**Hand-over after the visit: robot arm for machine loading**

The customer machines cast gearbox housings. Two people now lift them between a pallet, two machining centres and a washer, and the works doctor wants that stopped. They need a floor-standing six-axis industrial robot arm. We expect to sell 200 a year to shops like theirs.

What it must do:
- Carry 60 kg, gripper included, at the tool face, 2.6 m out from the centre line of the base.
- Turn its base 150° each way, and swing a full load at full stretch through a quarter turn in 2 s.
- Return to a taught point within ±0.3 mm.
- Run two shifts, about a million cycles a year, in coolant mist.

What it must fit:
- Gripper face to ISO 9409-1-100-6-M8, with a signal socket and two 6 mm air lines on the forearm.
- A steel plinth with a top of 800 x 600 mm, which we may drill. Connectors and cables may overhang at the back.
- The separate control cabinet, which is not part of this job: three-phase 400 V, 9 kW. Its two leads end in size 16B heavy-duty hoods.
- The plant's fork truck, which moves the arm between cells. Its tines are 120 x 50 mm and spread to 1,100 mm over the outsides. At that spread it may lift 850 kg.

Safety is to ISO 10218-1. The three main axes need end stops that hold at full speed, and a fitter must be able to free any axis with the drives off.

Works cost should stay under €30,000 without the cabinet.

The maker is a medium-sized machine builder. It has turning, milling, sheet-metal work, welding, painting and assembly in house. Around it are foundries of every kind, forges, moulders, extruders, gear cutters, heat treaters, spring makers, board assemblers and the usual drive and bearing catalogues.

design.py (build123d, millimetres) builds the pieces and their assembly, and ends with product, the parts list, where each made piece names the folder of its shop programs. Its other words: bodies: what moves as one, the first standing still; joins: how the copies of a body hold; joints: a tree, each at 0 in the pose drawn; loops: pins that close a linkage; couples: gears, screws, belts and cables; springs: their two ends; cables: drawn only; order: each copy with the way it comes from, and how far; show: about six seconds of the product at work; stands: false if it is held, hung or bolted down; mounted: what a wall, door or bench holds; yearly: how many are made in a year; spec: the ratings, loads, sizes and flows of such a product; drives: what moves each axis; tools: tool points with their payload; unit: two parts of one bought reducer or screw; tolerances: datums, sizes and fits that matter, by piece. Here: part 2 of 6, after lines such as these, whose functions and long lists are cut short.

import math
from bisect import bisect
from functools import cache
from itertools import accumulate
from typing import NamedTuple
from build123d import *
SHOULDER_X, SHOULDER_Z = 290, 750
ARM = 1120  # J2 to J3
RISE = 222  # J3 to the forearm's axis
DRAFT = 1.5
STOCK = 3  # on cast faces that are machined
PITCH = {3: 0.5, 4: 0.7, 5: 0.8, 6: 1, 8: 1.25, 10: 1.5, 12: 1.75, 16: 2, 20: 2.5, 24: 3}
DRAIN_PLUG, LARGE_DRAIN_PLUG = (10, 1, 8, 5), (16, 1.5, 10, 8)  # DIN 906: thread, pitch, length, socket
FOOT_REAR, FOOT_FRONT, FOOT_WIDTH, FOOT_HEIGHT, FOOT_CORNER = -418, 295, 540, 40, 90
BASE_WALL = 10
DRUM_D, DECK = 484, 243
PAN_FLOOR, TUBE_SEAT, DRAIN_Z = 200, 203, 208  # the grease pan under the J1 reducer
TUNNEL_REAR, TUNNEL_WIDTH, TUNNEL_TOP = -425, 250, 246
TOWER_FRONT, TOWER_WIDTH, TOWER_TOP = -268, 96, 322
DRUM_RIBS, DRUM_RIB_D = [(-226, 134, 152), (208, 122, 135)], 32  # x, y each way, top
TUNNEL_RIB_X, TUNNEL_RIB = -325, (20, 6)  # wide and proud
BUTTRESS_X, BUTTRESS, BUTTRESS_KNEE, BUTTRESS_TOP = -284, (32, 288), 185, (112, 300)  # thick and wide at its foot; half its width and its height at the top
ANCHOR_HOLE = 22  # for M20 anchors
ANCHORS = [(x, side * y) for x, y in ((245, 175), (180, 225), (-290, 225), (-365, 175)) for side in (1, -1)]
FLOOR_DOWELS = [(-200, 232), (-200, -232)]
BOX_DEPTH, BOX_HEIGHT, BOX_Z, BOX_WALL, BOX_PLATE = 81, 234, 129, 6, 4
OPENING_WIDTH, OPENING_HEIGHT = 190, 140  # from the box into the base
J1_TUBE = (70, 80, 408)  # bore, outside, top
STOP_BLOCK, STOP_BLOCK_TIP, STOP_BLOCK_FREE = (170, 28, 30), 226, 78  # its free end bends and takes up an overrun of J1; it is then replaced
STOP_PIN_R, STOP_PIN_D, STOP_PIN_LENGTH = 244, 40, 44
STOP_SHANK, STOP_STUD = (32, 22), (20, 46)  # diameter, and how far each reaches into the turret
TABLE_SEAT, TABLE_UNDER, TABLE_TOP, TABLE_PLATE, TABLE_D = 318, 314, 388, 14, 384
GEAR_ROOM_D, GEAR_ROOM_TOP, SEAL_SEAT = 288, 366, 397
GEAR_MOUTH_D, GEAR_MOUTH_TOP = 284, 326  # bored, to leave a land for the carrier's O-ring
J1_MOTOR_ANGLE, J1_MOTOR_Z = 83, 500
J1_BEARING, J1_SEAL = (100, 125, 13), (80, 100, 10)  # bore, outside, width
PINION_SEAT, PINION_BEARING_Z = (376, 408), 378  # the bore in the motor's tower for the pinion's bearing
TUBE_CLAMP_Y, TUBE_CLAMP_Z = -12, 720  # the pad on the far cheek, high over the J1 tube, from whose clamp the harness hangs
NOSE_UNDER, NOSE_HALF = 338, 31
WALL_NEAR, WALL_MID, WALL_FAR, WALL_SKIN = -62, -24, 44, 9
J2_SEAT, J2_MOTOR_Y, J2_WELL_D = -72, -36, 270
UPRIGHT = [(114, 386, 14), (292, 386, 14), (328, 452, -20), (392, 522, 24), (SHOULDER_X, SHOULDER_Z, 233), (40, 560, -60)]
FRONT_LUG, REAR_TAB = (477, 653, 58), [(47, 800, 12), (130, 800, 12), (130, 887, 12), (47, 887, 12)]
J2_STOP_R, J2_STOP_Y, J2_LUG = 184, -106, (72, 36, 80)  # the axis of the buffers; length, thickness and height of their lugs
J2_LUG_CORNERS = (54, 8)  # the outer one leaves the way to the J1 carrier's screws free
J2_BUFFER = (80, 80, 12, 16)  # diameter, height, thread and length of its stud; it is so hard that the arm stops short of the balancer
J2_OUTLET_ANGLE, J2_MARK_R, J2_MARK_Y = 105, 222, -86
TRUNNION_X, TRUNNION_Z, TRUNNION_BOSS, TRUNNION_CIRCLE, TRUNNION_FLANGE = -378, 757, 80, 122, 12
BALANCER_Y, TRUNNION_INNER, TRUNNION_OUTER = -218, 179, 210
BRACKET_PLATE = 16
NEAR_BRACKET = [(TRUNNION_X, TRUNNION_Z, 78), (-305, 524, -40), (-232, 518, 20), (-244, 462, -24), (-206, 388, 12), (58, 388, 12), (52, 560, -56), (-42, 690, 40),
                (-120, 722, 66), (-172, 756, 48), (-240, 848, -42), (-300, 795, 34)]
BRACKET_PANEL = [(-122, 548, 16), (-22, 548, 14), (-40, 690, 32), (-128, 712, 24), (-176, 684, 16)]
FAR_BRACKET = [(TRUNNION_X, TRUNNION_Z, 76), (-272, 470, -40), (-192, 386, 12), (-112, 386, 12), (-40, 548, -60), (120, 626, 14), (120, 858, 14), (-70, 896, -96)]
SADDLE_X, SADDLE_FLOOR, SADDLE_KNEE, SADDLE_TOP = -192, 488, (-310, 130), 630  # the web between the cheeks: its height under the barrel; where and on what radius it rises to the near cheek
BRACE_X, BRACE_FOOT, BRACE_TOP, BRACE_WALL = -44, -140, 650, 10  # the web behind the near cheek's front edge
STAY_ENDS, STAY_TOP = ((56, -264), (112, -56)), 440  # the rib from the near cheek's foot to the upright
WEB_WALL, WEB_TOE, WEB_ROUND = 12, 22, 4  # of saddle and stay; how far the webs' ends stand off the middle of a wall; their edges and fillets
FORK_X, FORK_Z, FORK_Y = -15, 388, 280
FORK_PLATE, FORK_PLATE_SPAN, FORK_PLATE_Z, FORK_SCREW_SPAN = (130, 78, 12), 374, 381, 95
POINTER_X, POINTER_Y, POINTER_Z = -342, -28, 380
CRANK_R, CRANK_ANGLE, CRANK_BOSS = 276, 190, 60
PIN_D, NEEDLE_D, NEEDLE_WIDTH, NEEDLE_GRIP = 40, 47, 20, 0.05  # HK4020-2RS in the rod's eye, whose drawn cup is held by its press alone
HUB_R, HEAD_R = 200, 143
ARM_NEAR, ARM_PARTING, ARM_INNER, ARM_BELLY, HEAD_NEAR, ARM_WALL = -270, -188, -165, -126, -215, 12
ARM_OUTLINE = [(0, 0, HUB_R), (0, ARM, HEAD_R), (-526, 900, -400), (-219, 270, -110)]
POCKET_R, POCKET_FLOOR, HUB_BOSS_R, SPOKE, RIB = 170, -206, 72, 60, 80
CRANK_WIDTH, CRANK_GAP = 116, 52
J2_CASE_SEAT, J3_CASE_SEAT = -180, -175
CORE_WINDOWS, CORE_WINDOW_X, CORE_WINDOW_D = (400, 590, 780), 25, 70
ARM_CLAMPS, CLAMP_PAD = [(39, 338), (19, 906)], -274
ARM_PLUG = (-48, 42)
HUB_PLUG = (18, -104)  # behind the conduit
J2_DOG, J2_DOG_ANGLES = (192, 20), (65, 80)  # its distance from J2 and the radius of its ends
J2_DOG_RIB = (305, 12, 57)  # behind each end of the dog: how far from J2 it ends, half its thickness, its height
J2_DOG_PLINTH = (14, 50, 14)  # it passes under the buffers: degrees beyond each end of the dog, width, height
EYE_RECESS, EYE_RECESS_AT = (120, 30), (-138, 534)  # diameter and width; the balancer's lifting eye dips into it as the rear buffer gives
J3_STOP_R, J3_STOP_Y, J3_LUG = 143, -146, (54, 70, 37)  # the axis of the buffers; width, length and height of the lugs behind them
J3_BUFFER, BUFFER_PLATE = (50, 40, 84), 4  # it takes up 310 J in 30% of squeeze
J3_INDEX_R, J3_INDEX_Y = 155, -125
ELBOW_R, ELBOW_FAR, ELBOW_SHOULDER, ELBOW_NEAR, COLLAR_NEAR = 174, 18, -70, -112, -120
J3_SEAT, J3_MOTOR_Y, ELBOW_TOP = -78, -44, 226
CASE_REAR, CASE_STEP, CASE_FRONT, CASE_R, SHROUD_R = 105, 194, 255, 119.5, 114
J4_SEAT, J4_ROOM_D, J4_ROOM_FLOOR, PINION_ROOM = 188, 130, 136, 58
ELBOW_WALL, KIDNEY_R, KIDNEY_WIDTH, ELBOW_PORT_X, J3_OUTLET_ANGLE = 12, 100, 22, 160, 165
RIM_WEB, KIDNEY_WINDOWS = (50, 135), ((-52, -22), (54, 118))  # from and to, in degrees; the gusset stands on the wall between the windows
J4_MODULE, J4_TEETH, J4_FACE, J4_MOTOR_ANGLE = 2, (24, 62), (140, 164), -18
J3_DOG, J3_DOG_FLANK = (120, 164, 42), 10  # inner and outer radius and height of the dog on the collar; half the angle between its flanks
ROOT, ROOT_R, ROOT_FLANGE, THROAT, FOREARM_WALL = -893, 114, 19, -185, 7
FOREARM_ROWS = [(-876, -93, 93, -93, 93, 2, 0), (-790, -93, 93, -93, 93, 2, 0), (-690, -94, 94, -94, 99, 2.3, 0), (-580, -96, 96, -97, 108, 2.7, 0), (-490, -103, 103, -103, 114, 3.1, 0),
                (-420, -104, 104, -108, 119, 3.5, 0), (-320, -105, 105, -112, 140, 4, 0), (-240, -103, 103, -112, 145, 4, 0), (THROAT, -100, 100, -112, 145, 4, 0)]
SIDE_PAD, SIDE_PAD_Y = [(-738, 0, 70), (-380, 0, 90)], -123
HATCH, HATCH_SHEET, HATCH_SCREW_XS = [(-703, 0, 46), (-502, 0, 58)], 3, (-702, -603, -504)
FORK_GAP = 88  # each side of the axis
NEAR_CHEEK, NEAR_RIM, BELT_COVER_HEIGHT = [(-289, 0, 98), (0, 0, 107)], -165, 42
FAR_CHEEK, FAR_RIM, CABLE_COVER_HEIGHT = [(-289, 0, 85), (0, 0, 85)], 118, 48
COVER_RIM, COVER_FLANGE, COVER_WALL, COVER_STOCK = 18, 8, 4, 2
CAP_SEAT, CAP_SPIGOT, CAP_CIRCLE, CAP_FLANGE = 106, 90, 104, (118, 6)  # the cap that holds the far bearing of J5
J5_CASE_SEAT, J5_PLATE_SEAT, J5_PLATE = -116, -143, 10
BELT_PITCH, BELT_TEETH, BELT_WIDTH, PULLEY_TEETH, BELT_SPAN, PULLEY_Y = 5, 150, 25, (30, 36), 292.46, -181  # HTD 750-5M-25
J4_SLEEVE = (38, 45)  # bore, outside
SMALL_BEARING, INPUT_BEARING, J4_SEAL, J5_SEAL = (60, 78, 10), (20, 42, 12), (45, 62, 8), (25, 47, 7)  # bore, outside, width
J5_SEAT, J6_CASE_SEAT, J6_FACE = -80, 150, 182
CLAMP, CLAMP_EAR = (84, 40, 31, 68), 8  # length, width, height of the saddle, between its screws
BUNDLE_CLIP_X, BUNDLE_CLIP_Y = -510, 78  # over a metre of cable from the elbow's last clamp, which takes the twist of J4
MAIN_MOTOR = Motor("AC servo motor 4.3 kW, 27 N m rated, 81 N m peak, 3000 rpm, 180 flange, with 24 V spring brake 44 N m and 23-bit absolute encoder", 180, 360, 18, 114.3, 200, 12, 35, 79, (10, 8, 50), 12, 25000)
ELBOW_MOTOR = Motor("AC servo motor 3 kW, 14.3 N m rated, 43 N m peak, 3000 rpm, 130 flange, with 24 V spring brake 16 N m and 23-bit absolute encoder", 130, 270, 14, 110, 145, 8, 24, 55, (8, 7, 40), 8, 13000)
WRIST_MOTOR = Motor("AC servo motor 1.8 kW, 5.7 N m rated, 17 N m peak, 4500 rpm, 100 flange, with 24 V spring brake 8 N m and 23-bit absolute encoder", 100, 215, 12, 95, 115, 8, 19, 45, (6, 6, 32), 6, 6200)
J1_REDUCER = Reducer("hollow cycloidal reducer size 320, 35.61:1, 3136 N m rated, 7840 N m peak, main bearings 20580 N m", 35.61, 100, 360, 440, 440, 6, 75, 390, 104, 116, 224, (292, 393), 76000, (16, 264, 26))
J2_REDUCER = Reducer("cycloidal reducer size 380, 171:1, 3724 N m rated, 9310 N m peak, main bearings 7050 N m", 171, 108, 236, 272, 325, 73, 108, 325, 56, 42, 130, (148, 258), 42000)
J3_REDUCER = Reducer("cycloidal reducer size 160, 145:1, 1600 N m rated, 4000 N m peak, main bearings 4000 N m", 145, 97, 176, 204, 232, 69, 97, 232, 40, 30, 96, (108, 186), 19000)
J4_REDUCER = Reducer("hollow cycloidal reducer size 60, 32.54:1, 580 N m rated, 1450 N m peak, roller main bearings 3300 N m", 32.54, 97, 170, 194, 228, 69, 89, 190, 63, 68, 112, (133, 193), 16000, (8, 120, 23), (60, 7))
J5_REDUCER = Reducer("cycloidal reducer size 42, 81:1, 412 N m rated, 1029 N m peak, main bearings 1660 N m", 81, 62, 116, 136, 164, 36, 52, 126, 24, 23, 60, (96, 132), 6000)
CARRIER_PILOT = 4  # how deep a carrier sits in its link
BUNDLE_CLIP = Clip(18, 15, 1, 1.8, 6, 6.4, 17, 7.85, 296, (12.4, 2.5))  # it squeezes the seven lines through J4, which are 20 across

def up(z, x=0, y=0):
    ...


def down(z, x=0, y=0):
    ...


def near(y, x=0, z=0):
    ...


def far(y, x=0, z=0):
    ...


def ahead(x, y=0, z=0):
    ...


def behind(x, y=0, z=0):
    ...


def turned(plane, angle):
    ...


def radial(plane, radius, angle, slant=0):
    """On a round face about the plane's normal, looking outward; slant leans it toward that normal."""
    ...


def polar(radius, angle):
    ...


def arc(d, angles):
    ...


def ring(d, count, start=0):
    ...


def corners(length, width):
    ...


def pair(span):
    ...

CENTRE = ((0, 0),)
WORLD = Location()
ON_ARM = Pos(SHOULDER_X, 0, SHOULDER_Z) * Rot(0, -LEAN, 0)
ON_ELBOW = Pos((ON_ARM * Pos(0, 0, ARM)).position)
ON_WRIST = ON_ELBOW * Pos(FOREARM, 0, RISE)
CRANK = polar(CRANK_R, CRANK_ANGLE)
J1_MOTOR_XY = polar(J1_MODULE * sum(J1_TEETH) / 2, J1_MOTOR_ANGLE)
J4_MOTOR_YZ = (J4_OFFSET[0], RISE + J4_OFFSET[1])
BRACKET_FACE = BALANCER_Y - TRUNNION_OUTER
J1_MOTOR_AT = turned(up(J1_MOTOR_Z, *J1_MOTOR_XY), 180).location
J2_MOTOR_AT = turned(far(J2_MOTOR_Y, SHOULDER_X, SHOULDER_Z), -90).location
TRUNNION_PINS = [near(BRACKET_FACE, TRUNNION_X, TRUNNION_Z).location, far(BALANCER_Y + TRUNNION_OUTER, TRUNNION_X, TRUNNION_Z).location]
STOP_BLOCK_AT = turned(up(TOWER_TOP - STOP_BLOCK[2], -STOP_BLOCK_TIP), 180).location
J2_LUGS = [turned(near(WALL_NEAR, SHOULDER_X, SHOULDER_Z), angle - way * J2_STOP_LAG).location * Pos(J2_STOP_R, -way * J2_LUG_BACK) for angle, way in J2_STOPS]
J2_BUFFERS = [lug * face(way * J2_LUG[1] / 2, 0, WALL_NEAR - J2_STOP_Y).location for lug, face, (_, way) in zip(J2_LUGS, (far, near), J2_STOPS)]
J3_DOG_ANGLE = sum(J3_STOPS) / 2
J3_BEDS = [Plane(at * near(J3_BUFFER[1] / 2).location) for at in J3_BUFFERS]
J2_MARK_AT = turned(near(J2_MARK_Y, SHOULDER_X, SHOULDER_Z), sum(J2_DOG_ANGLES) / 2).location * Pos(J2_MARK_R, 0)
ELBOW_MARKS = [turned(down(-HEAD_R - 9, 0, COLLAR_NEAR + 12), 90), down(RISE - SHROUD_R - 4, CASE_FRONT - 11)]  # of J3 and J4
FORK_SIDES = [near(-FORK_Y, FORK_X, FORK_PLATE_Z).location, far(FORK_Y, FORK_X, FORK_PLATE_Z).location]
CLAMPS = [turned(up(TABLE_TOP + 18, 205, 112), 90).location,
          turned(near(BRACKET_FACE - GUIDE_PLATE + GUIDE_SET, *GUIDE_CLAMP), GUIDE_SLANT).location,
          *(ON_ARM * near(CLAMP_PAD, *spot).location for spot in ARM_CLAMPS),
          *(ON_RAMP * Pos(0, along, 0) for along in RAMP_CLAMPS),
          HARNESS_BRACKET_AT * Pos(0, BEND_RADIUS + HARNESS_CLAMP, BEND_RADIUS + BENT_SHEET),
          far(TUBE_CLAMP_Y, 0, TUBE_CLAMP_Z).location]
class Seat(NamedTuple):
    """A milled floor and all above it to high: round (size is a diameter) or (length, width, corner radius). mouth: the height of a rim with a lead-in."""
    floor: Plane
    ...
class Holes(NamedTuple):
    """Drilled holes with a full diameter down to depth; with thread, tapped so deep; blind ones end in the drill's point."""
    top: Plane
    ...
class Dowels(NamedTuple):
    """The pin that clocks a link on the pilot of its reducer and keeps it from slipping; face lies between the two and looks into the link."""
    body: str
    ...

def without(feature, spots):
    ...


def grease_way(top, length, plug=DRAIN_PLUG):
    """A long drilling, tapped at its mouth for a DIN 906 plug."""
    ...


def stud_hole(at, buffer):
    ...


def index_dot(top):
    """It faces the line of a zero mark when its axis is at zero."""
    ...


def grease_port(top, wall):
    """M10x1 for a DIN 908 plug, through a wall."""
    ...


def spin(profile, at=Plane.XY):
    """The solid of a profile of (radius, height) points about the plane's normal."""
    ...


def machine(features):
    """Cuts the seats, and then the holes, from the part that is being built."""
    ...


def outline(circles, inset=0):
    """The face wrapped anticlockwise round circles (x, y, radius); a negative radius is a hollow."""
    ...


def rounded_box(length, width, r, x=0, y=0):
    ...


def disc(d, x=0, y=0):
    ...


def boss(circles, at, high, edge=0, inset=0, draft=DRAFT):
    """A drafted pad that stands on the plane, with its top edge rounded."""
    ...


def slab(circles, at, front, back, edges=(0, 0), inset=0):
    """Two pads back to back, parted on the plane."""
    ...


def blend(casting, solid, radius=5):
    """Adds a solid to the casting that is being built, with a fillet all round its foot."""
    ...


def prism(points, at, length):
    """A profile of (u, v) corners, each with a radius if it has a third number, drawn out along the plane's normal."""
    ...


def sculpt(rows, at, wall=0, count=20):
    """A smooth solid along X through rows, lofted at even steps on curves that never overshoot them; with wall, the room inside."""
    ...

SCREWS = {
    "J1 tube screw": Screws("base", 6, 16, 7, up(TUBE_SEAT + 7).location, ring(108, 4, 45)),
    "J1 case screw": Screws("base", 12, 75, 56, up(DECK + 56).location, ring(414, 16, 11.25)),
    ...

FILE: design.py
# Pressed into the reducers
DOWELS = {
    ("J1", "case"): Dowels("base", 10, down(DECK).location, ring(420, 1)),
    ("J1", "carrier"): Dowels("turret", 10, up(TABLE_SEAT).location, ring(320, 1, 219)),
    ("J2", "carrier"): Dowels("turret", 10, far(J2_SEAT, SHOULDER_X, SHOULDER_Z).location, ring(208, 1, 15)),
    ("J2", "case"): Dowels("lower arm", 10, ON_ARM * near(J2_CASE_SEAT).location, ring(290, 1, 170)),
    ("J3", "case"): Dowels("lower arm", 10, ON_ARM * near(J3_CASE_SEAT, 0, ARM).location, ring(208, 1, 30)),
    ("J3", "carrier"): Dowels("elbow", 10, ON_ELBOW * far(J3_SEAT).location, ring(144, 1, 75)),
    ("J4", "carrier"): Dowels("elbow", 8, ON_ELBOW * behind(J4_SEAT, 0, RISE).location, ring(152, 1, 323)),
    ("J4", "case"): Dowels("forearm", 8, ON_WRIST * ahead(ROOT).location, ring(212, 1)),
    ("J5", "case"): Dowels("forearm", 6, ON_WRIST * far(J5_CASE_SEAT).location, ring(150, 1)),
    ("J5", "carrier"): Dowels("wrist", 8, ON_WRIST * far(J5_SEAT).location, ring(80, 1, 40)),
    ("J6", "case"): Dowels("wrist", 6, ON_WRIST * behind(J6_CASE_SEAT).location, ring(136, 1, 180)),
    ("J6", "carrier"): Dowels("flange", 6, ON_WRIST * ahead(J6_FACE).location, ring(78, 1, 90)),
}


# ================================================================ Base
FOOT = rounded_box(FOOT_FRONT - FOOT_REAR, FOOT_WIDTH, FOOT_CORNER, (FOOT_FRONT + FOOT_REAR) / 2)
TUNNEL = rounded_box(300, TUNNEL_WIDTH + 12, 22, TUNNEL_REAR + 150)
TOWER = rounded_box(TOWER_FRONT - TUNNEL_REAR, TOWER_WIDTH, 16, (TOWER_FRONT + TUNNEL_REAR) / 2 + 1)
BOX_OUTLINE = rounded_box(TUNNEL_WIDTH, BOX_HEIGHT, 14)
BOX_OPENING = rounded_box(OPENING_WIDTH, OPENING_HEIGHT, 20)


def buttress():
    """The rib across the tunnel that braces the tower against a blow on the J1 stop."""
    half, (top_half, top) = BUTTRESS[1] / 2, BUTTRESS_TOP
    with BuildPart() as rib:
        add(boss(rounded_box(*BUTTRESS, 12, BUTTRESS_X), up(FOOT_HEIGHT - 10), top - FOOT_HEIGHT + 10, 4))
        side = [(half, 0), (half, BUTTRESS_KNEE), (top_half, top)]
        add(prism(side + [(-y, z) for y, z in side[::-1]], ahead(BUTTRESS_X - BUTTRESS[0]), 2 * BUTTRESS[0]), mode=Mode.INTERSECT)
    return rib.part


@cache
def base_solid():
    with BuildPart() as base:
        add(boss(FOOT, up(-STOCK), FOOT_HEIGHT + STOCK, 6))
        add(boss(disc(DRUM_D), up(FOOT_HEIGHT - 10), DECK + STOCK - FOOT_HEIGHT + 10, 6, draft=1))
        fillet(base.edges().filter_by_position(Axis.Z, FOOT_HEIGHT - 1, FOOT_HEIGHT + 1).sort_by(SortBy.LENGTH)[-1], 10)
        blend(base, boss(TUNNEL, up(FOOT_HEIGHT - 10), TUNNEL_TOP - FOOT_HEIGHT + 6, 10))
        for side in (1, -1):
            add([boss(disc(DRUM_RIB_D, x, side * y), up(FOOT_HEIGHT - 10), top - FOOT_HEIGHT + 10, 10) for x, y, top in DRUM_RIBS])
            add(boss(rounded_box(TUNNEL_RIB[0] + 8, 30, 10, TUNNEL_RIB_X, side * (TUNNEL_WIDTH / 2 + TUNNEL_RIB[1] - 9)), up(FOOT_HEIGHT - 10), TUNNEL_TOP - FOOT_HEIGHT - 6, 4))
        add(boss(rounded_box(40, 90, 10, DRUM_D / 2 - 12), up(FOOT_HEIGHT - 10), 105, 5))  # the pad for the rating plate
        blend(base, boss(TOWER, up(TUNNEL_TOP - 20), TOWER_TOP - TUNNEL_TOP + 20, 5), 3)
        add(buttress())
        add(boss(BOX_OUTLINE, ahead(TUNNEL_REAR, 0, BOX_Z), 18, draft=0))  # the pad for the connector box
        add(boss(rounded_box(56, 70, 12, FOOT_FRONT - 32), up(FOOT_HEIGHT - 5), 23, 4))  # earthing pad
        add(boss(disc(J1_REDUCER.spigot - 2 * STOCK), down(DECK + STOCK), DECK + STOCK - PAN_FLOOR, 4), mode=Mode.SUBTRACT)
        add(boss(disc(140), up(PAN_FLOOR - 1), TUBE_SEAT + STOCK - PAN_FLOOR + 1))
    return base.part


@cache
def base_room():
    """The hollow under the base."""
    with BuildPart() as room:
        add(boss(FOOT, up(-STOCK), FOOT_HEIGHT - 12 + STOCK, 5, inset=16, draft=3))
        for x, y in ANCHORS + FLOOR_DOWELS:
            add(boss(disc(66, x, y), down(FOOT_HEIGHT, 0, 0), 60, draft=3).mirror(Plane.XZ), mode=Mode.SUBTRACT)
        add(boss(disc(DRUM_D), up(-STOCK), DECK - 34 + STOCK, 6, inset=BASE_WALL, draft=1))
        add(boss(rounded_box(150, TUNNEL_WIDTH - 20, 14, -230), up(-STOCK), DECK - 34 + STOCK, 6))
        add(boss(disc(J1_REDUCER.spigot + 20), down(DECK), DECK - PAN_FLOOR + BASE_WALL, 6), mode=Mode.SUBTRACT)
        add(boss(rounded_box(30, 60, 8), down(DECK, 0, DRUM_D / 2 - 24), DECK - DRAIN_Z + 14, 6), mode=Mode.SUBTRACT)  # a rib for the drain
        add(boss(rounded_box(190, TUNNEL_WIDTH - 12, 14, TUNNEL_REAR + 111), up(-STOCK), TUNNEL_TOP - 14 + STOCK, 6))
        add(boss(rounded_box(125, TOWER_WIDTH - 26, 12, TUNNEL_REAR + 79), up(TUNNEL_TOP - 30), 46, 6))
        add(boss(BOX_OPENING, ahead(TUNNEL_REAR - 1, 0, BOX_Z), 30, draft=0))
        add(boss(disc(J1_TUBE[1] - 2 * STOCK), up(PAN_FLOOR - 20), 30, draft=0))
    return room.part


@cache
def base_casting():
    with BuildPart() as base:
        add(base_solid())
        add(base_room(), mode=Mode.SUBTRACT)
    return base.part


DRAIN = far(DRUM_D / 2 - 2, 0, DRAIN_Z)
BASE_DOWELS = Holes(up(FOOT_HEIGHT), tuple(FLOOR_DOWELS), 16, FOOT_HEIGHT, reamed=True)
BASE_CUTS = [
    Seat(down(0, (FOOT_FRONT + FOOT_REAR) / 2), (FOOT_FRONT - FOOT_REAR + 30, FOOT_WIDTH + 30, FOOT_CORNER), STOCK),
    Seat(up(DECK), DRUM_D + 8, STOCK),
    Seat(up(TABLE_SEAT - J1_REDUCER.length - 3), J1_REDUCER.spigot, 28, 28),
    Seat(up(TUBE_SEAT), 150, STOCK),
    Seat(up(PAN_FLOOR - BASE_WALL), J1_TUBE[1], 13, 13),
    Seat(Plane(STOP_BLOCK_AT * Pos(STOP_BLOCK_FREE - 25, 0)), (50, 2 * STOP_BLOCK[1] + 8, 10), STOP_BLOCK[2]),
    Seat(Plane(STOP_BLOCK_AT * Pos((STOP_BLOCK[0] + STOP_BLOCK_FREE) / 2 - 4, 0)), (STOP_BLOCK[0] - STOP_BLOCK_FREE + 16, STOP_BLOCK[1] + 0.2, 7), STOP_BLOCK[2]),
    Seat(up(FOOT_HEIGHT - 2), 42, 4, spots=tuple(ANCHORS)),
    Holes(up(FOOT_HEIGHT - 2), tuple(ANCHORS), ANCHOR_HOLE, FOOT_HEIGHT - 2),
    BASE_DOWELS,
    Holes(up(FOOT_HEIGHT + 18, FOOT_FRONT - 26), CENTRE, 8, 18, 14, PITCH[8], blind=True),
    SCREWS["J1 case screw"].tapped(), SCREWS["J1 tube screw"].tapped(wall=13), SCREWS["J1 stop screw"].tapped(), SCREWS["Box screw"].tapped(),
    SCREWS["Bracket screw"].tapped(wall=18), SCREWS["Earth screw"].tapped(wall=18), grease_way(DRAIN, 52), DOWELS["J1", "case"].in_link(),
]


def make_base():
    with BuildPart() as base:
        add(base_casting())
        machine(BASE_CUTS)
    return base.part


# ================================================================ Turret
TABLE = [(-250, 22 - FORK_Y, 18), (220, 22 - FORK_Y, 18), (400, -80, -170), (220, FORK_Y - 22, 18), (-15, 500, -270), (-250, FORK_Y - 22, 18), (-420, 0, -210)]
NOSE = [(170, 350, 12), (262, 347, 12), (298, 372, 8), (298, 400, 8), (170, 400, 8)]
ROOM_WINDOWS, ROOM_WINDOW_D = [(205, 450), (290, SHOULDER_Z + 180)], 56  # where the upright's core is held
UNDER_MOTOR = tuple(spot for spot in SCREWS["J1 carrier screw"].spots if math.dist(spot, J1_MOTOR_XY) < 126)  # these are reached through notches in the motor's flange
J2_LUG_OUTLINE = [(side * (J2_LUG[0] / 2 - r), high, r) for side, top in zip((1, -1), J2_LUG_CORNERS) for high, r in ((-11, 3), (J2_LUG[2] - top, top))[::side]]


@cache
def near_bracket():
    """The cranked cheek that carries the near trunnion."""
    face, leg = BRACKET_FACE + 8, -FORK_Y + 3
    with BuildPart() as bracket:
        add(prism([(leg, 376), (leg + 22, 376), (leg + 22, 462, 30), (face + BRACKET_PLATE, 535, 12), (face + BRACKET_PLATE, 900), (face, 900), (face, 520, 30), (leg, 452, 12)], ahead(-500), 700))
        add(boss(NEAR_BRACKET, near(-200), 240, draft=0), mode=Mode.INTERSECT)
        fillet([e for e in bracket.edges() if e.center().Z > 377 and abs(e.tangent_at(0.5).X) < 0.99999 and abs(e.tangent_at(0.5).Y) < 0.99999 and not e.is_interior], 6)
        blend(bracket, boss(BRACKET_PANEL, near(face + 6), 6 + 8 + STOCK, 4, draft=12), 8)
        blend(bracket, slab(disc(2 * TRUNNION_BOSS + 4), near(face + BRACKET_PLATE / 2, TRUNNION_X, TRUNNION_Z), 8 + BRACKET_PLATE / 2 + STOCK, TRUNNION_OUTER - TRUNNION_INNER - 8 - BRACKET_PLATE / 2, (3, 3)))
    return bracket.part


def cheek_webs():
    """The saddle under the barrel, the brace and the stay that hold the near cheek against the balancer's pull."""
    plate, leg, root = BRACKET_FACE + 8 + BRACKET_PLATE / 2, 14 - FORK_Y, TABLE_TOP - TABLE_PLATE / 2
    knee, bend = SADDLE_KNEE
    along_cheek = lambda top: [(plate + WEB_TOE, top, 14), (plate, top), (plate, 528), (leg, 457), (leg, root)]
    saddle = prism([(WALL_MID, root), (WALL_MID, SADDLE_FLOOR), (knee, SADDLE_FLOOR, bend), *along_cheek(SADDLE_TOP)], ahead(SADDLE_X), WEB_WALL)
    brace = prism([(BRACE_FOOT, root), (BRACE_FOOT, root + WEB_TOE, 14), *along_cheek(BRACE_TOP)], ahead(BRACE_X), BRACE_WALL)
    stay = boss([(*end, WEB_WALL / 2) for end in STAY_ENDS], up(root), STAY_TOP - root, WEB_ROUND, draft=0)
    return [*(web.fillet(WEB_ROUND, web.edges().filter_by(Plane.YZ)) for web in (saddle, brace)), stay]

@cache
def turret_skin():
    with BuildPart() as turret:
        add(slab(TABLE, up(TABLE_TOP - TABLE_PLATE / 2), TABLE_PLATE / 2, TABLE_PLATE / 2, (4, 4)))
        blend(turret, spin([(0, TABLE_UNDER - STOCK), (TABLE_D / 2, TABLE_UNDER - STOCK), (TABLE_D / 2 + 2, TABLE_TOP - 1), (0, TABLE_TOP - 1)]))
        add(boss(disc(150), up(TABLE_TOP - 2), SEAL_SEAT + 6 - TABLE_TOP + 2, 3))
        blend(turret, boss(rounded_box(CLAMP[0] + 12, CLAMP[1] + 10, 10), Plane(CLAMPS[0]).offset(-22), 22 + STOCK))
        # the tower of the J1 motor
        blend(turret, spin([(0, TABLE_SEAT), (44, TABLE_SEAT), (51, TABLE_SEAT + 7), (51, TABLE_TOP - 7), (56, TABLE_TOP - 7), (56, 450), (88, 484), (0, 484)], up(0, *J1_MOTOR_XY)))
        add(boss(rounded_box(184, 184, 20), up(J1_MOTOR_Z - 18, *J1_MOTOR_XY), 18 + STOCK, draft=0))
        # the upright with its stop lugs
        add(slab(UPRIGHT, near(WALL_MID), WALL_MID - WALL_NEAR, WALL_FAR - WALL_MID, (14, 20)))
        add(boss(disc(J2_REDUCER.carrier + 30), near(WALL_NEAR + 2, SHOULDER_X, SHOULDER_Z), WALL_NEAR + 2 - J2_SEAT + CARRIER_PILOT + STOCK))
        for lug in ([FRONT_LUG], REAR_TAB):
            blend(turret, slab(lug, near(WALL_MID - 22), 18, 12, (5, 5)))
        for lug in J2_LUGS:
            add(boss(J2_LUG_OUTLINE, Plane(lug * near(J2_LUG[1] / 2).location), J2_LUG[1], draft=0))
        add(boss(rounded_box(16, 22, 3), Plane(J2_MARK_AT).offset(-36), 36, draft=0))
        add(slab(NOSE, near(0), NOSE_HALF, NOSE_HALF, (3, 3)))
        add(slab(rounded_box(170, 25, 6, POINTER_X + 85, POINTER_Z), near(0), 20, 20, (4, 4)))
        # the cheeks for the balancer
        add(slab(FAR_BRACKET, near(WALL_MID), BRACKET_PLATE / 2, BRACKET_PLATE / 2, (5, 5)))
        blend(turret, boss(rounded_box(CLAMP[0] + 4, CLAMP[1] + 4, 10), far(WALL_MID, 0, TUBE_CLAMP_Z), TUBE_CLAMP_Y - WALL_MID + STOCK), 3)
        blend(turret, slab(disc(2 * TRUNNION_BOSS), near(WALL_MID, TRUNNION_X, TRUNNION_Z), WALL_MID - BALANCER_Y - TRUNNION_INNER, BALANCER_Y + TRUNNION_OUTER - WALL_MID + STOCK, (3, 3)))
        blend(turret, near_bracket(), 10)
        for web in cheek_webs():
            blend(turret, web, WEB_ROUND)
        for side in FORK_SIDES:
            for u, _ in pair(FORK_PLATE_SPAN):
                add(boss(rounded_box(FORK_PLATE[0] + 2, FORK_PLATE[1] + 2, 10, u), Plane(side).offset(-16), 16 + STOCK, draft=0))
                add([boss(disc(28, u + w), Plane(side).offset(-36), 24, draft=0) for w, _ in pair(FORK_SCREW_SPAN)])
    return turret.part


@cache
def upright_room():
    """The hollow of the upright round the well of the J2 motor."""
    with BuildPart() as room:
        add(slab([(126, 412, 14), (280, 412, 14), *UPRIGHT[2:]], near(WALL_MID), WALL_MID - WALL_NEAR - WALL_SKIN, WALL_FAR - WALL_MID - WALL_SKIN, (4, 4), inset=WALL_SKIN))
        add(boss(disc(J2_WELL_D + 2 * WALL_SKIN), near(WALL_FAR, SHOULDER_X, SHOULDER_Z), 120, draft=0), mode=Mode.SUBTRACT)
        for lug in J2_LUGS:  # a rib under each stop
            add(boss(rounded_box(150, J2_LUG[1], 10, 10), Plane(lug).offset(-40), 40, draft=0), mode=Mode.SUBTRACT)
        add(boss(rounded_box(130, 30, 10, 185), turned(near(WALL_MID + 1, SHOULDER_X, SHOULDER_Z), J2_OUTLET_ANGLE), 39, draft=0), mode=Mode.SUBTRACT)  # and one for the grease way
        for x, z in ROOM_WINDOWS:
            add(boss(disc(ROOM_WINDOW_D), far(WALL_FAR - 20, x, z), 30, draft=0))
    return room.part


@cache
def turret_casting():
    with BuildPart() as turret:
        add(turret_skin())
        add(upright_room(), mode=Mode.SUBTRACT)
        add(boss(disc(J2_WELL_D + 4), near(WALL_FAR + 1, SHOULDER_X, SHOULDER_Z), WALL_FAR + 1 - J2_MOTOR_Y - STOCK, 4), mode=Mode.SUBTRACT)
        add(boss(disc(GEAR_MOUTH_D - 2 * STOCK), up(TABLE_UNDER - 10), GEAR_MOUTH_TOP - TABLE_UNDER + 11, draft=0), mode=Mode.SUBTRACT)
        add(boss(disc(GEAR_ROOM_D), up(GEAR_MOUTH_TOP), GEAR_ROOM_TOP - GEAR_MOUTH_TOP, 4, draft=0), mode=Mode.SUBTRACT)
        (low, high), seat = PINION_SEAT, SMALL_BEARING[1] / 2 - STOCK
        add(spin([(0, GEAR_MOUTH_TOP), (40, GEAR_MOUTH_TOP), (40, low), (seat, low), (seat, high), (46, high), (47, 456), (54, 470), (54, 510), (0, 510)], Plane(J1_MOTOR_AT).offset(-J1_MOTOR_Z)), mode=Mode.SUBTRACT)
        add([boss(disc(31, *spot), up(440), 70, draft=0) for spot in UNDER_MOTOR], mode=Mode.SUBTRACT)
        add(spin([(0, 360), (59, 360), (59, 378), (43, 378), (43, 410), (0, 410)]), mode=Mode.SUBTRACT)
        add(boss(disc(90), near(0, SHOULDER_X, SHOULDER_Z), 100, draft=0), mode=Mode.SUBTRACT)
        for pin in TRUNNION_PINS:
            add(boss(disc(54), Plane(pin).offset(-40), 50, draft=0), mode=Mode.SUBTRACT)
    return turret.part


TURRET_PORTS = [up(TABLE_TOP - 2, -70, -95)]
J2_OUTLET = radial(near(WALL_MID - 15, SHOULDER_X, SHOULDER_Z), 234, J2_OUTLET_ANGLE, -7)  # grease goes in at the hub and comes out here, from behind the reducer
TURRET_TOOLING = [Holes(up(TABLE_TOP, FORK_X), corners(400, 430) + corners(400, 380), 9, TABLE_PLATE),
                  Holes(near(WALL_NEAR, SHOULDER_X, SHOULDER_Z), arc(350, (10, 45, 70, 120, 190, 225, 260, 295)), 9, WALL_FAR - WALL_NEAR)]  # for the machining fixture
TURRET_CUTS = [
    *TURRET_TOOLING,
    Seat(down(TABLE_UNDER), TABLE_D + 10, STOCK),
    Seat(down(TABLE_SEAT), J1_REDUCER.carrier, CARRIER_PILOT, CARRIER_PILOT),
    Seat(down(GEAR_MOUTH_TOP + 1), GEAR_MOUTH_D, GEAR_MOUTH_TOP + 1 - TABLE_SEAT),
    Seat(down(381.3), 125, 381.3 - GEAR_ROOM_TOP, 381.3 - GEAR_ROOM_TOP),
    Seat(down(384), 112, 6),
    Seat(down(NOSE_UNDER, STOP_PIN_R), 46, 6),
    Seat(down(NOSE_UNDER + STOP_SHANK[1] + 1, STOP_PIN_R), STOP_SHANK[0], STOP_SHANK[1] + 1, STOP_SHANK[1] + 1),
    Holes(down(NOSE_UNDER + STOP_SHANK[1] + 1, STOP_PIN_R), CENTRE, STOP_STUD[0], 33, 28, PITCH[STOP_STUD[0]], blind=True),
    Seat(down(SEAL_SEAT), J1_SEAL[1], SEAL_SEAT - 384, SEAL_SEAT - 384),
    Seat(Plane(J1_MOTOR_AT), (190, 190, 20), STOCK),
    Seat(Plane(J1_MOTOR_AT).offset(-6), MAIN_MOTOR.pilot, 6, 6),
    Seat(up(PINION_SEAT[0] - 1, *J1_MOTOR_XY), SMALL_BEARING[1], 110, PINION_SEAT[1] - PINION_SEAT[0] + 1),
    Seat(Plane(CLAMPS[0]), (CLAMP[0] + 16, CLAMP[1] + 14, 10), STOCK),
    Seat(TURRET_PORTS[0], 20, 4), grease_port(TURRET_PORTS[0], TABLE_TOP - 2 - GEAR_ROOM_TOP),
    Seat(SCREWS["J1 carrier screw"].plane(WORLD), 29, 4, spots=UNDER_MOTOR), without(SCREWS["J1 carrier screw"].sunk(4), UNDER_MOTOR),
    SCREWS["J1 carrier screw"].through(), SCREWS["J1 motor screw"].tapped(wall=18), SCREWS["Turret clamp screw"].tapped(),
    Seat(near(J2_SEAT - CARRIER_PILOT, SHOULDER_X, SHOULDER_Z), J2_REDUCER.carrier + 40, STOCK),
    Seat(near(J2_SEAT, SHOULDER_X, SHOULDER_Z), J2_REDUCER.carrier, CARRIER_PILOT, CARRIER_PILOT),
    Seat(Plane(J2_MOTOR_AT), J2_WELL_D - 10, 6),
    Seat(Plane(J2_MOTOR_AT).offset(-6), MAIN_MOTOR.pilot, 6, 6),
    SCREWS["J2 carrier screw"].sunk(17), SCREWS["J2 carrier screw"].through(), SCREWS["J2 motor screw"].tapped(),
    *(Seat(Plane(pin), 2 * TRUNNION_BOSS + 12, STOCK) for pin in TRUNNION_PINS),
    *(Seat(Plane(pin).offset(TRUNNION_INNER - TRUNNION_OUTER), 60, TRUNNION_OUTER - TRUNNION_INNER, TRUNNION_OUTER - TRUNNION_INNER) for pin in TRUNNION_PINS),
    SCREWS["Near trunnion screw"].tapped(), SCREWS["Far trunnion screw"].tapped(),
    Seat(near(BRACKET_FACE, -100, 635), (220, 230, 20), STOCK), SCREWS["Guide screw"].tapped(),
    *(Seat(Plane(side), (FORK_PLATE[0] + 8, FORK_PLATE[1] + 8, 10), STOCK, spots=pair(FORK_PLATE_SPAN)) for side in FORK_SIDES),
    SCREWS["Near fork screw"].tapped(), SCREWS["Far fork screw"].tapped(), SCREWS["Pointer screw"].tapped(),
    Seat(Plane(CLAMPS[7]), (CLAMP[0] + 12, CLAMP[1] + 12, 10), STOCK), SCREWS["Tube clamp screw"].tapped(),
    *(stud_hole(at, J2_BUFFER) for at in J2_BUFFERS), grease_way(J2_OUTLET, 195, LARGE_DRAIN_PLUG), DOWELS["J1", "carrier"].in_link(), DOWELS["J2", "carrier"].in_link(),
]


def make_turret():
    with BuildPart() as turret:
        add(turret_casting())
        machine(TURRET_CUTS)
    return turret.part


# ================================================================ Lower arm
CRANK_OUTLINE = [(*CRANK, CRANK_BOSS), (*polar(math.hypot(196, 92), CRANK_ANGLE + 25), -60), (*polar(40, CRANK_ANGLE), SPOKE / 2), (*polar(math.hypot(196, 92), CRANK_ANGLE - 25), -60)]


@cache
def arm_skin():
    """One flowing body from the hub to the head: a drafted outline, slimmed toward both joints."""
    with BuildPart() as arm:
        add(slab(ARM_OUTLINE, near(ARM_PARTING), 100, 80))
        add(prism([(ARM_INNER, -260), (ARM_INNER, 222, 80), (ARM_BELLY, 310, 80), (ARM_BELLY, 870, 80), (ARM_INNER, 958, 60), (ARM_INNER, 1300),
                   (HEAD_NEAR, 1300), (HEAD_NEAR, 1000, 40), (ARM_NEAR, 936, 45), (ARM_NEAR, -260)], ahead(-300), 600), mode=Mode.INTERSECT)
        rims = [e for e in arm.edges() if abs(e.center().Y - ARM_PARTING) > 20 and abs(e.tangent_at(0.5).Y) < 0.9 and abs((e @ 0 - e @ 1).Z) > 0.01 or e.geom_type == GeomType.CIRCLE and abs(e.center().Y - ARM_PARTING) > 20]
        fillet([e for e in rims if e.center().Y < ARM_PARTING], 24)
        rims = [e for e in arm.edges() if e.center().Y > ARM_PARTING + 20 and abs(e.tangent_at(0.5).Y) < 0.9 and (abs((e @ 0 - e @ 1).Z) > 0.01 or e.geom_type == GeomType.CIRCLE)]
        fillet(rims, 18)
    return arm.part


def eye_recess(wall=0):
    """The hollow in the arm's back that clears the balancer's lifting eye."""
    d, width = (size + 2 * wall for size in EYE_RECESS)
    return slab(disc(d, *EYE_RECESS_AT), near(BALANCER_Y), width / 2, width / 2, (5 + wall, 5 + wall))


@cache
def arm_room():
    """The beam's core with its three windows."""
    rows = [(116, -104, 186, ARM_NEAR, ARM_INNER), (226, -104, 183, ARM_NEAR, ARM_INNER), (314, -106, 181, ARM_NEAR, ARM_BELLY), (866, -123, 153, ARM_NEAR, ARM_BELLY),
            (930, -125, 150, ARM_NEAR + 3, ARM_INNER + 1), (990, -130, 147, HEAD_NEAR - 4, ARM_INNER)]
    with BuildPart() as room:
        loft([up(z) * outline(rounded_box(x1 - x0 - 2 * ARM_WALL, y1 - y0 - 2 * ARM_WALL, 12, (x0 + x1) / 2, (y0 + y1) / 2)) for z, x0, x1, y0, y1 in rows], ruled=True)
        add(boss(disc(2 * (POCKET_R + 14)), near(0), -ARM_NEAR, draft=0), mode=Mode.SUBTRACT)
        add(eye_recess(ARM_WALL), mode=Mode.SUBTRACT)
        for z in CORE_WINDOWS:
            add(boss(disc(CORE_WINDOW_D), far(ARM_BELLY - 20, CORE_WINDOW_X, z), 50, draft=0))
    return room.part


@cache
def arm_solid():
    """The lower arm as its pattern shows it."""
    with BuildSketch() as pockets:
        Circle(POCKET_R)
        Circle(HUB_BOSS_R, mode=Mode.SUBTRACT)
        Rectangle(2 * HUB_R, SPOKE - 8, rotation=CRANK_ANGLE, align=(Align.MIN, Align.CENTER), mode=Mode.SUBTRACT)
        Rectangle(2 * HUB_R, RIB, align=(Align.MIN, Align.CENTER), mode=Mode.SUBTRACT)
        fillet(pockets.vertices(), 10)
    with BuildPart() as arm:
        add(arm_skin())
        for face in pockets.faces():
            pocket = Solid.extrude_taper(face, (0, 0, POCKET_FLOOR - ARM_NEAR), DRAFT)
            add(near(ARM_NEAR) * pocket.fillet(5, pocket.faces().sort_by(Axis.Z)[-1].edges()).mirror(Plane.XY), mode=Mode.SUBTRACT)
        add(slab(CRANK_OUTLINE, near(ARM_PARTING), ARM_PARTING - BALANCER_Y + CRANK_WIDTH / 2 + STOCK, BALANCER_Y + CRANK_WIDTH / 2 - ARM_PARTING, (7, 7)))
        add(boss(disc(2 * HUB_BOSS_R + 6), near(POCKET_FLOOR + 1), POCKET_FLOOR + 1 - ARM_NEAR + 5, 4))
        for x, z in ARM_CLAMPS:
            blend(arm, boss(rounded_box(CLAMP[0] + 12, CLAMP[1] + 8, 10, x, z), near(ARM_NEAR + 2), ARM_NEAR + 2 - CLAMP_PAD + STOCK, draft=10), 3)
        add(boss(disc(J2_REDUCER.flange + 12), far(ARM_INNER), 12, draft=-30), mode=Mode.SUBTRACT)
        # the dog of the J2 stop with its plinth and ribs, the lugs behind the J3 buffers and a post for the J3 index
        beyond, width, high = J2_DOG_PLINTH
        with BuildSketch(far(ARM_INNER - 5)):
            SlotArc(Edge.make_circle(J2_DOG[0], start_angle=180 - J2_DOG_ANGLES[1] - beyond, end_angle=180 - J2_DOG_ANGLES[0] + beyond), width)
        extrude(amount=5 + high, taper=DRAFT)
        blend(arm, boss([(*polar(J2_DOG[0], 180 - a), J2_DOG[1]) for a in J2_DOG_ANGLES[::-1]], far(ARM_INNER - 15), 15 + 88, 5), 3)
        add(boss(disc(J2_REDUCER.flange + 14), far(ARM_INNER), high + 5, draft=-DRAFT), mode=Mode.SUBTRACT)  # the way to the reducer's seat
        reach, half, high = J2_DOG_RIB
        add([boss([(*polar(r, 180 - a), half) for r in (J2_DOG[0], reach)], far(ARM_INNER - 15), 15 + high, 5) for a in J2_DOG_ANGLES])
        add([boss(rounded_box(*J3_LUG[:2], 5, 0, STOCK - J3_LUG[1] / 2), bed.offset(-10), 10 + J3_LUG[2], 3) for bed in J3_BEDS])
        add(boss(rounded_box(20, 20, 6, 0, ARM - J3_INDEX_R), far(ARM_INNER - 10), 10 + J3_INDEX_Y - ARM_INNER, 3))
    return arm.part


@cache
def hub_room():
    """The hollow behind the J2 reducer, which reaches into the boss, the rib and the crank's spoke."""
    floor = POCKET_FLOOR + 14
    with BuildPart() as room:
        add(boss(disc(J2_REDUCER.flange - 2 * STOCK), near(ARM_INNER), ARM_INNER - J2_CASE_SEAT - STOCK))
        add(boss(disc(250), near(ARM_INNER), ARM_INNER - floor, 4))
        add(boss(disc(116), near(ARM_INNER), ARM_INNER - ARM_NEAR - 8, 8))
        for angle, width in ((0, RIB - 2 * ARM_WALL), (CRANK_ANGLE, SPOKE - 2 * ARM_WALL)):
            add(boss(rounded_box(HUB_R - 60, width, 12, HUB_R / 2 + 14), turned(near(floor + 6), angle), floor + 6 - ARM_NEAR - ARM_WALL, 6))
    return room.part


@cache
def head_room():
    """The hollow behind the J3 reducer."""
    with BuildPart() as room:
        add(boss(disc(J3_REDUCER.flange - 2 * STOCK), near(ARM_INNER, 0, ARM), ARM_INNER - J3_CASE_SEAT - STOCK))
        add(boss(disc(176), near(ARM_INNER, 0, ARM), ARM_INNER - HEAD_NEAR - 14, 6))
    return room.part


@cache
def clevis_room():
    """The gap in the crank for the rod's eye."""
    return boss(rounded_box(180, 220, 30, CRANK_R + 20), turned(near(BALANCER_Y + CRANK_GAP / 2), CRANK_ANGLE), CRANK_GAP, draft=0)


@cache
def arm_casting():
    with BuildPart() as arm:
        add(arm_solid())
        for room in (arm_room(), hub_room(), head_room(), clevis_room(), eye_recess()):
            add(room, mode=Mode.SUBTRACT)
    return arm.part


ARM_PORTS = [near(HEAD_NEAR + 2, ARM_PLUG[0], ARM + ARM_PLUG[1]), near(POCKET_FLOOR + 2, *HUB_PLUG)]
ARM_CUTS = [
    Seat(far(J2_CASE_SEAT), J2_REDUCER.flange, 21, ARM_INNER - J2_CASE_SEAT),
    Seat(far(J3_CASE_SEAT, 0, ARM), J3_REDUCER.flange, ARM_INNER - J3_CASE_SEAT, ARM_INNER - J3_CASE_SEAT),
    *SCREWS["J2 case screw"].on_washers(4, ON_ARM), *SCREWS["J3 case screw"].on_washers(14, ON_ARM),
    *(Seat(bed, (J3_LUG[0] + 24, J3_BUFFER[2] + 16, 12), J3_LUG[2], spots=((0, J3_BUFFER[2] / 2 + 8),)) for bed in J3_BEDS),
    SCREWS["Front buffer screw"].tapped(ON_ARM), SCREWS["Rear buffer screw"].tapped(ON_ARM),
    Seat(near(BALANCER_Y - CRANK_WIDTH / 2, *CRANK), 2 * CRANK_BOSS + 4, STOCK),
    Seat(near(BALANCER_Y + CRANK_WIDTH / 2, *CRANK), PIN_D, CRANK_WIDTH, CRANK_WIDTH),
    SCREWS["Crank screw"].tapped(ON_ARM),
    *(Seat(near(CLAMP_PAD, *spot), (CLAMP[0] + 16, CLAMP[1] + 12, 10), STOCK) for spot in ARM_CLAMPS),
    SCREWS["Lower clamp screw"].tapped(ON_ARM, 18), SCREWS["Upper clamp screw"].tapped(ON_ARM, 18),
    *(cut for port in ARM_PORTS for cut in (Seat(port, 20, 3), grease_port(port, 12))),
    DOWELS["J2", "case"].in_link(ON_ARM), DOWELS["J3", "case"].in_link(ON_ARM),
    index_dot(radial(near(J2_STOP_Y + 4), 208.5, sum(J2_DOG_ANGLES) / 2)), index_dot(far(J3_INDEX_Y, 0, ARM - J3_INDEX_R)),  # on the dog and the post
]


def make_lower_arm():
    with BuildPart() as arm:
        add(arm_casting())
        machine(ARM_CUTS)
    return arm.part


# ================================================================ Elbow housing
CHEEK_NEAR = [(0, 0, HEAD_R - 3), (172, 20, 16), (176, 208, 14), (-62, ELBOW_TOP - 14, 14), (-150, 160, -56)]
GUSSET = [(26, 196, 14), (126, 196, 14), (126, 272, 14), (88, 232, 46), (26, 212, 14)]
J3_DOG_FOOT = turned(near(COLLAR_NEAR), J3_DOG_ANGLE)
J3_DOG_OUTLINE = [(*list((Rot(0, 0, side * J3_DOG_FLANK) * Pos(r, -side * 5)).position)[:2], 5) for side in (-1, 1) for r in (J3_DOG[0] + 6, J3_DOG[1] - 5)[::-side]]


@cache
def elbow_solid():
    with BuildPart() as elbow:
        add(slab([(0, 0, ELBOW_R), (168, 130, 24), (70, 152, 20)], near(0), -ELBOW_SHOULDER, ELBOW_FAR, (16, 10)))
        blend(elbow, boss(CHEEK_NEAR, near(ELBOW_SHOULDER + 16), ELBOW_SHOULDER + 16 - ELBOW_NEAR, 9))
        blend(elbow, boss(disc(2 * HEAD_R + 12), near(ELBOW_SHOULDER + 4), ELBOW_SHOULDER + 4 - COLLAR_NEAR, 2))
        add(boss(J3_DOG_OUTLINE, J3_DOG_FOOT.offset(-12), 12 + J3_DOG[2] + STOCK))
        add(slab(GUSSET, near(-97), 6, 6, (4, 4)))
        add(spin([(0, CASE_REAR - STOCK), (CASE_R - 8, CASE_REAR - STOCK), (CASE_R - 2, CASE_REAR + 3), (CASE_R, CASE_REAR + 12), (CASE_R, CASE_STEP - 8), (SHROUD_R + 1, CASE_STEP + 2), (SHROUD_R, CASE_FRONT + STOCK), (0, CASE_FRONT + STOCK)], ahead(0, 0, RISE)))
        add(boss(rounded_box(104, 104, 14, *J4_MOTOR_YZ), ahead(CASE_REAR - STOCK), 30, 8, draft=0))
        add(boss(disc(80, *J4_MOTOR_YZ), ahead(CASE_REAR), 78, 12, draft=0))
        add([boss(rounded_box(20, 22, 4), at.offset(-10), 10, draft=0) for at in ELBOW_MARKS])
        add(boss(disc(44), up(RISE + CASE_R - 12, ELBOW_PORT_X), 12 + 6 + STOCK, draft=10))
    return elbow.part


@cache
def elbow_room():
    """The hollow of the cheek, which is open to the far side, and the one in the wall round the J4 gears."""
    skin, axis = ELBOW_NEAR + ELBOW_WALL, ahead(0, 0, RISE)
    with BuildPart() as room:
        add(boss([CHEEK_NEAR[0], (165, 22, 16), *CHEEK_NEAR[2:]], near(ELBOW_SHOULDER + 22), ELBOW_SHOULDER + 22 - skin, inset=ELBOW_WALL - 1))
        add(boss(disc(J3_REDUCER.body + 10 + 2 * ELBOW_WALL), near(0), -ELBOW_NEAR, draft=0), mode=Mode.SUBTRACT)
        add(boss(disc(2 * CASE_R), axis.offset(CASE_REAR - STOCK), 120, draft=0), mode=Mode.SUBTRACT)
        add(boss(rounded_box(60, 30, 8, J3_STOP_R - 8), J3_DOG_FOOT.offset(-90), 90, draft=0), mode=Mode.SUBTRACT)  # a rib under the dog
        add(boss(rounded_box(90, 60, 12, -18, 16), SCREWS["Ramp screw"].plane(ON_ELBOW, -110), 110, draft=0), mode=Mode.SUBTRACT)
        add(boss(rounded_box(50, 26, 6, HEAD_R - 20), turned(near(0), J3_OUTLET_ANGLE), -ELBOW_NEAR, draft=0), mode=Mode.SUBTRACT)  # a rib for the grease way
        with BuildSketch(near(0)):  # the rim runs on to the skin, where it carries the J4 case
            SlotArc(Edge.make_circle(ELBOW_R - ELBOW_WALL / 2 - 1, start_angle=RIM_WEB[0], end_angle=RIM_WEB[1]), ELBOW_WALL + 4)
        extrude(amount=-ELBOW_NEAR, mode=Mode.SUBTRACT)
    with BuildPart() as jacket:
        add(spin([(KIDNEY_R - KIDNEY_WIDTH / 2, CASE_REAR + 24), (KIDNEY_R + KIDNEY_WIDTH / 2, CASE_REAR + 24), (KIDNEY_R + KIDNEY_WIDTH / 2, J4_SEAT - 16), (KIDNEY_R - KIDNEY_WIDTH / 2, J4_SEAT - 16)], axis))
        add([boss(disc(80, *J4_MOTOR_YZ), ahead(CASE_REAR), 120, draft=0), boss(disc(30), up(RISE, ELBOW_PORT_X), CASE_R, draft=0)], mode=Mode.SUBTRACT)
        with BuildSketch(behind(CASE_REAR - STOCK, 0, RISE)):
            for start, end in KIDNEY_WINDOWS:
                SlotArc(Edge.make_circle(KIDNEY_R, start_angle=start, end_angle=end), KIDNEY_WIDTH - 2)
        extrude(amount=-32)
    return [room.part, jacket.part]


@cache
def elbow_casting():
    with BuildPart() as elbow:
        add(elbow_solid())
        add(boss(disc(J3_REDUCER.body + 10), far(COLLAR_NEAR - STOCK), J3_SEAT - CARRIER_PILOT - COLLAR_NEAR, 3), mode=Mode.SUBTRACT)
        add(boss([(0, 0, ELBOW_R - ELBOW_WALL), (140, 66, 24)], near(ELBOW_FAR), ELBOW_FAR - J3_MOTOR_Y + 14, 6), mode=Mode.SUBTRACT)
        add(boss(disc(206), far(J3_MOTOR_Y - 15), 15 + STOCK, draft=5))
        add(boss(disc(76), near(0), 100, draft=0), mode=Mode.SUBTRACT)
        add(boss([(152, 82, 12), (160, 112, 9), (136, 114, 9)], near(ELBOW_NEAR + 26), 40, draft=0), mode=Mode.SUBTRACT)  # lifting eye
        add(boss(rounded_box(100, 100, 27, 14, RISE - 53), ahead(-ELBOW_R), ELBOW_R - 60, draft=0), mode=Mode.SUBTRACT)  # a notch in the rim
        add(spin([(0, 90), (25, 90), (25, J4_ROOM_FLOOR + STOCK), (J4_ROOM_D / 2 - STOCK, J4_ROOM_FLOOR + STOCK), (J4_ROOM_D / 2 - STOCK, J4_SEAT + CARRIER_PILOT + STOCK),
                  (100, J4_SEAT + CARRIER_PILOT + STOCK), (101, 270), (0, 270)], ahead(0, 0, RISE)), mode=Mode.SUBTRACT)
        add(boss(disc(PINION_ROOM - 2 * STOCK, *J4_MOTOR_YZ), ahead(CASE_REAR - 10), J4_FACE[1] + 13 - CASE_REAR, draft=0), mode=Mode.SUBTRACT)
        for room in elbow_room():
            add(room, mode=Mode.SUBTRACT)
    return elbow.part


ELBOW_PORTS = [up(RISE + CASE_R + 6, ELBOW_PORT_X)]
ELBOW_TOOLING = Holes(near(COLLAR_NEAR), ring(276, 3, 120), 9, J3_MOTOR_Y - COLLAR_NEAR)  # for the machining fixture
J3_OUTLET = radial(near(J3_SEAT - CARRIER_PILOT), HEAD_R + 7, J3_OUTLET_ANGLE, 12)  # from the motor's side of the reducer
J4_COUNTERBORES, J4_SCREW_HOLES = SCREWS["J4 carrier screw"].on_washers(CASE_REAR + 125, ON_ELBOW)  # the lowest three are reached through the notch in the rim round the J3 motor

ELBOW_CUTS = [
    Seat(J3_DOG_FOOT.offset(J3_DOG[2]), 90, STOCK, spots=((J3_STOP_R, 0),)),
    Seat(near(J3_SEAT - CARRIER_PILOT), J3_REDUCER.body + 4, STOCK + 3),
    Seat(near(J3_SEAT), J3_REDUCER.carrier, CARRIER_PILOT, CARRIER_PILOT),
    ELBOW_TOOLING, SCREWS["Ramp screw"].tapped(ON_ELBOW),
    Seat(far(J3_MOTOR_Y), 214, STOCK),
    Seat(far(J3_MOTOR_Y - 6), ELBOW_MOTOR.pilot, 6, 6),
    *SCREWS["J3 carrier screw"].on_washers(11, ON_ELBOW), SCREWS["J3 motor screw"].tapped(ON_ELBOW),
    Seat(ahead(CASE_FRONT, 0, RISE), 2 * SHROUD_R + 6, STOCK),
    Seat(ahead(J4_SEAT + CARRIER_PILOT, 0, RISE), J4_REDUCER.body + 4, STOCK),
    Seat(ahead(J4_SEAT, 0, RISE), J4_REDUCER.carrier, CARRIER_PILOT, CARRIER_PILOT),
    Seat(ahead(J4_ROOM_FLOOR, 0, RISE), J4_ROOM_D, J4_SEAT - J4_ROOM_FLOOR),
    Seat(ahead(123.7, 0, RISE), 78, J4_ROOM_FLOOR - 123.7, J4_ROOM_FLOOR - 123.7),
    Seat(ahead(121, 0, RISE), 68, STOCK),
    Seat(behind(CASE_REAR, *J4_MOTOR_YZ), (106, 106, 12), STOCK),
    Seat(behind(CASE_REAR + J4_SEAL[2], 0, RISE), J4_SEAL[1], J4_SEAL[2] + STOCK, J4_SEAL[2] + STOCK),
    Seat(behind(CASE_REAR + 5, *J4_MOTOR_YZ), WRIST_MOTOR.pilot, 5, 5),
    Seat(behind(J4_FACE[1] + 6, *J4_MOTOR_YZ), PINION_ROOM, J4_FACE[1] + 6 - CASE_REAR),
    J4_COUNTERBORES, J4_SCREW_HOLES, SCREWS["J4 motor screw"].tapped(ON_ELBOW),
    Seat(ELBOW_PORTS[0], 50, STOCK), Holes(ELBOW_PORTS[0], CENTRE, 10, CASE_R + 6 - J4_ROOM_D / 2 + 2, 12, 1),
    grease_way(J3_OUTLET, 118), DOWELS["J3", "carrier"].in_link(ON_ELBOW), DOWELS["J4", "carrier"].in_link(ON_ELBOW),
]


def make_elbow_housing():
    with BuildPart() as elbow:
        add(elbow_casting())
        machine(ELBOW_CUTS)
    return elbow.part


# ================================================================ Forearm
WEB = ROOT + 33  # the front of the wall that closes the J4 reducer
MOTOR_OPENING = rounded_box(118, 108, 12, -BELT_SPAN + 3)
CABLE_OPENING = rounded_box(120, 80, 30, -272)
NOSE_TRIM = (106.5, 28)  # radius and angle each way, where a tooling lug is milled off


@cache
def forearm_solid():
    with BuildPart() as forearm:
        add(sculpt(FOREARM_ROWS, near(0)))
        add(spin([(0, ROOT - STOCK), (ROOT_R, ROOT - STOCK), (ROOT_R, ROOT + ROOT_FLANGE - 2), (ROOT_R - 2, ROOT + ROOT_FLANGE), (99, ROOT + ROOT_FLANGE), (98, ROOT + 30), (90, ROOT + 36), (0, ROOT + 36)], ahead(0)))
        add(slab(rounded_box(ROOT_FLANGE - 2, 24, 3, ROOT + ROOT_FLANGE / 2, -ROOT_R + 3), near(0), 12, 12))  # the J4 index
        blend(forearm, boss(SIDE_PAD, near(-30), -30 - SIDE_PAD_Y + STOCK, 16), 10)
        add(slab(NEAR_CHEEK, near(-FORK_GAP - 12), -FORK_GAP - 12 - NEAR_RIM + STOCK, 12, (0, 8), inset=-2))
        add(slab(FAR_CHEEK, near(FORK_GAP + 10), 10, FAR_RIM + STOCK - FORK_GAP - 10, (6, 0), inset=-1))
    return forearm.part


@cache
def forearm_room():
    """The forearm's core, with the openings that hold it."""
    with BuildPart() as room:
        rows = [(WEB, *FOREARM_ROWS[0][1:]), *FOREARM_ROWS[1:-1], (THROAT - 10, *FOREARM_ROWS[-1][1:])]
        add(sculpt([(*row[:4], min(row[4], -J5_PLATE_SEAT - 8), *row[5:]) for row in rows], near(0), FOREARM_WALL))
        add(boss(SIDE_PAD[:1] + [(-470, 0, 82)], near(-40), -40 - SIDE_PAD_Y - 10, 8, inset=12))
        add(boss(HATCH, near(-80), 60, inset=16, draft=0))
        add(boss(MOTOR_OPENING, near(-80), 80, draft=0))
        add(boss(CABLE_OPENING, near(FAR_RIM + 20), 70, draft=0))
        add(boss(disc(J4_SLEEVE[1] - 2 * STOCK), ahead(ROOT - 30), 80, draft=0))
        add(boss(rounded_box(20, 38, 9, BUNDLE_CLIP_X, -BUNDLE_CLIP.reach / 2), near(BUNDLE_CLIP_Y + 24), 24, 2), mode=Mode.SUBTRACT)  # a pad for the bundle's clip
    return room.part


@cache
def forearm_casting():
    with BuildPart() as forearm:
        add(forearm_solid())
        add(forearm_room(), mode=Mode.SUBTRACT)
        add(boss(NEAR_CHEEK, Plane.XY, J5_PLATE_SEAT - NEAR_RIM, inset=COVER_RIM).mirror(Plane.XY).moved(near(NEAR_RIM - STOCK).location), mode=Mode.SUBTRACT)
        add(boss([(135, 0, 82), (0, 0, 88)], far(NEAR_RIM), J5_CASE_SEAT - STOCK - NEAR_RIM, 4), mode=Mode.SUBTRACT)
        add(boss(rounded_box(84, 160, 14), far(NEAR_RIM, THROAT + 50), -NEAR_RIM - FORK_GAP - 12, 6), mode=Mode.SUBTRACT)
        add(boss(disc(J5_REDUCER.body - 2 * STOCK), near(0), 150, draft=0), mode=Mode.SUBTRACT)
        add(boss(disc(CAP_SPIGOT - 2 * STOCK), far(0), 150, draft=0), mode=Mode.SUBTRACT)
        add(boss(disc(CAP_FLANGE[0]), near(FAR_RIM + STOCK), FAR_RIM - CAP_SEAT), mode=Mode.SUBTRACT)
        add(boss(rounded_box(96, 112, 20, THROAT + 62), near(FAR_RIM + STOCK), FAR_RIM + STOCK - FORK_GAP - 12, 6), mode=Mode.SUBTRACT)
        add(boss(rounded_box(30, 36, 9, -5, -8), SCREWS["Clip screw"].tapped(ON_WRIST).top.offset(-20), 20 + STOCK))  # a boss for the cable clip
        add(boss(disc(J4_REDUCER.spigot - 2 * STOCK), ahead(ROOT - 10), 17, draft=0), mode=Mode.SUBTRACT)
    return forearm.part


FOREARM_VENTS = Holes(ahead(THROAT), CENTRE + ring(21, 6), 6, 10, 10, PITCH[6])  # they take the machining fixture, and are then plugged
CAP_HOLES = SCREWS["Bearing cap screw"].tapped(ON_WRIST)._replace(depth=CAP_SEAT - FORK_GAP, blind=False)  # right through, to take the machining fixture too
J4_OUTLET = radial(ahead(ROOT + ROOT_FLANGE / 2), ROOT_R, 90)
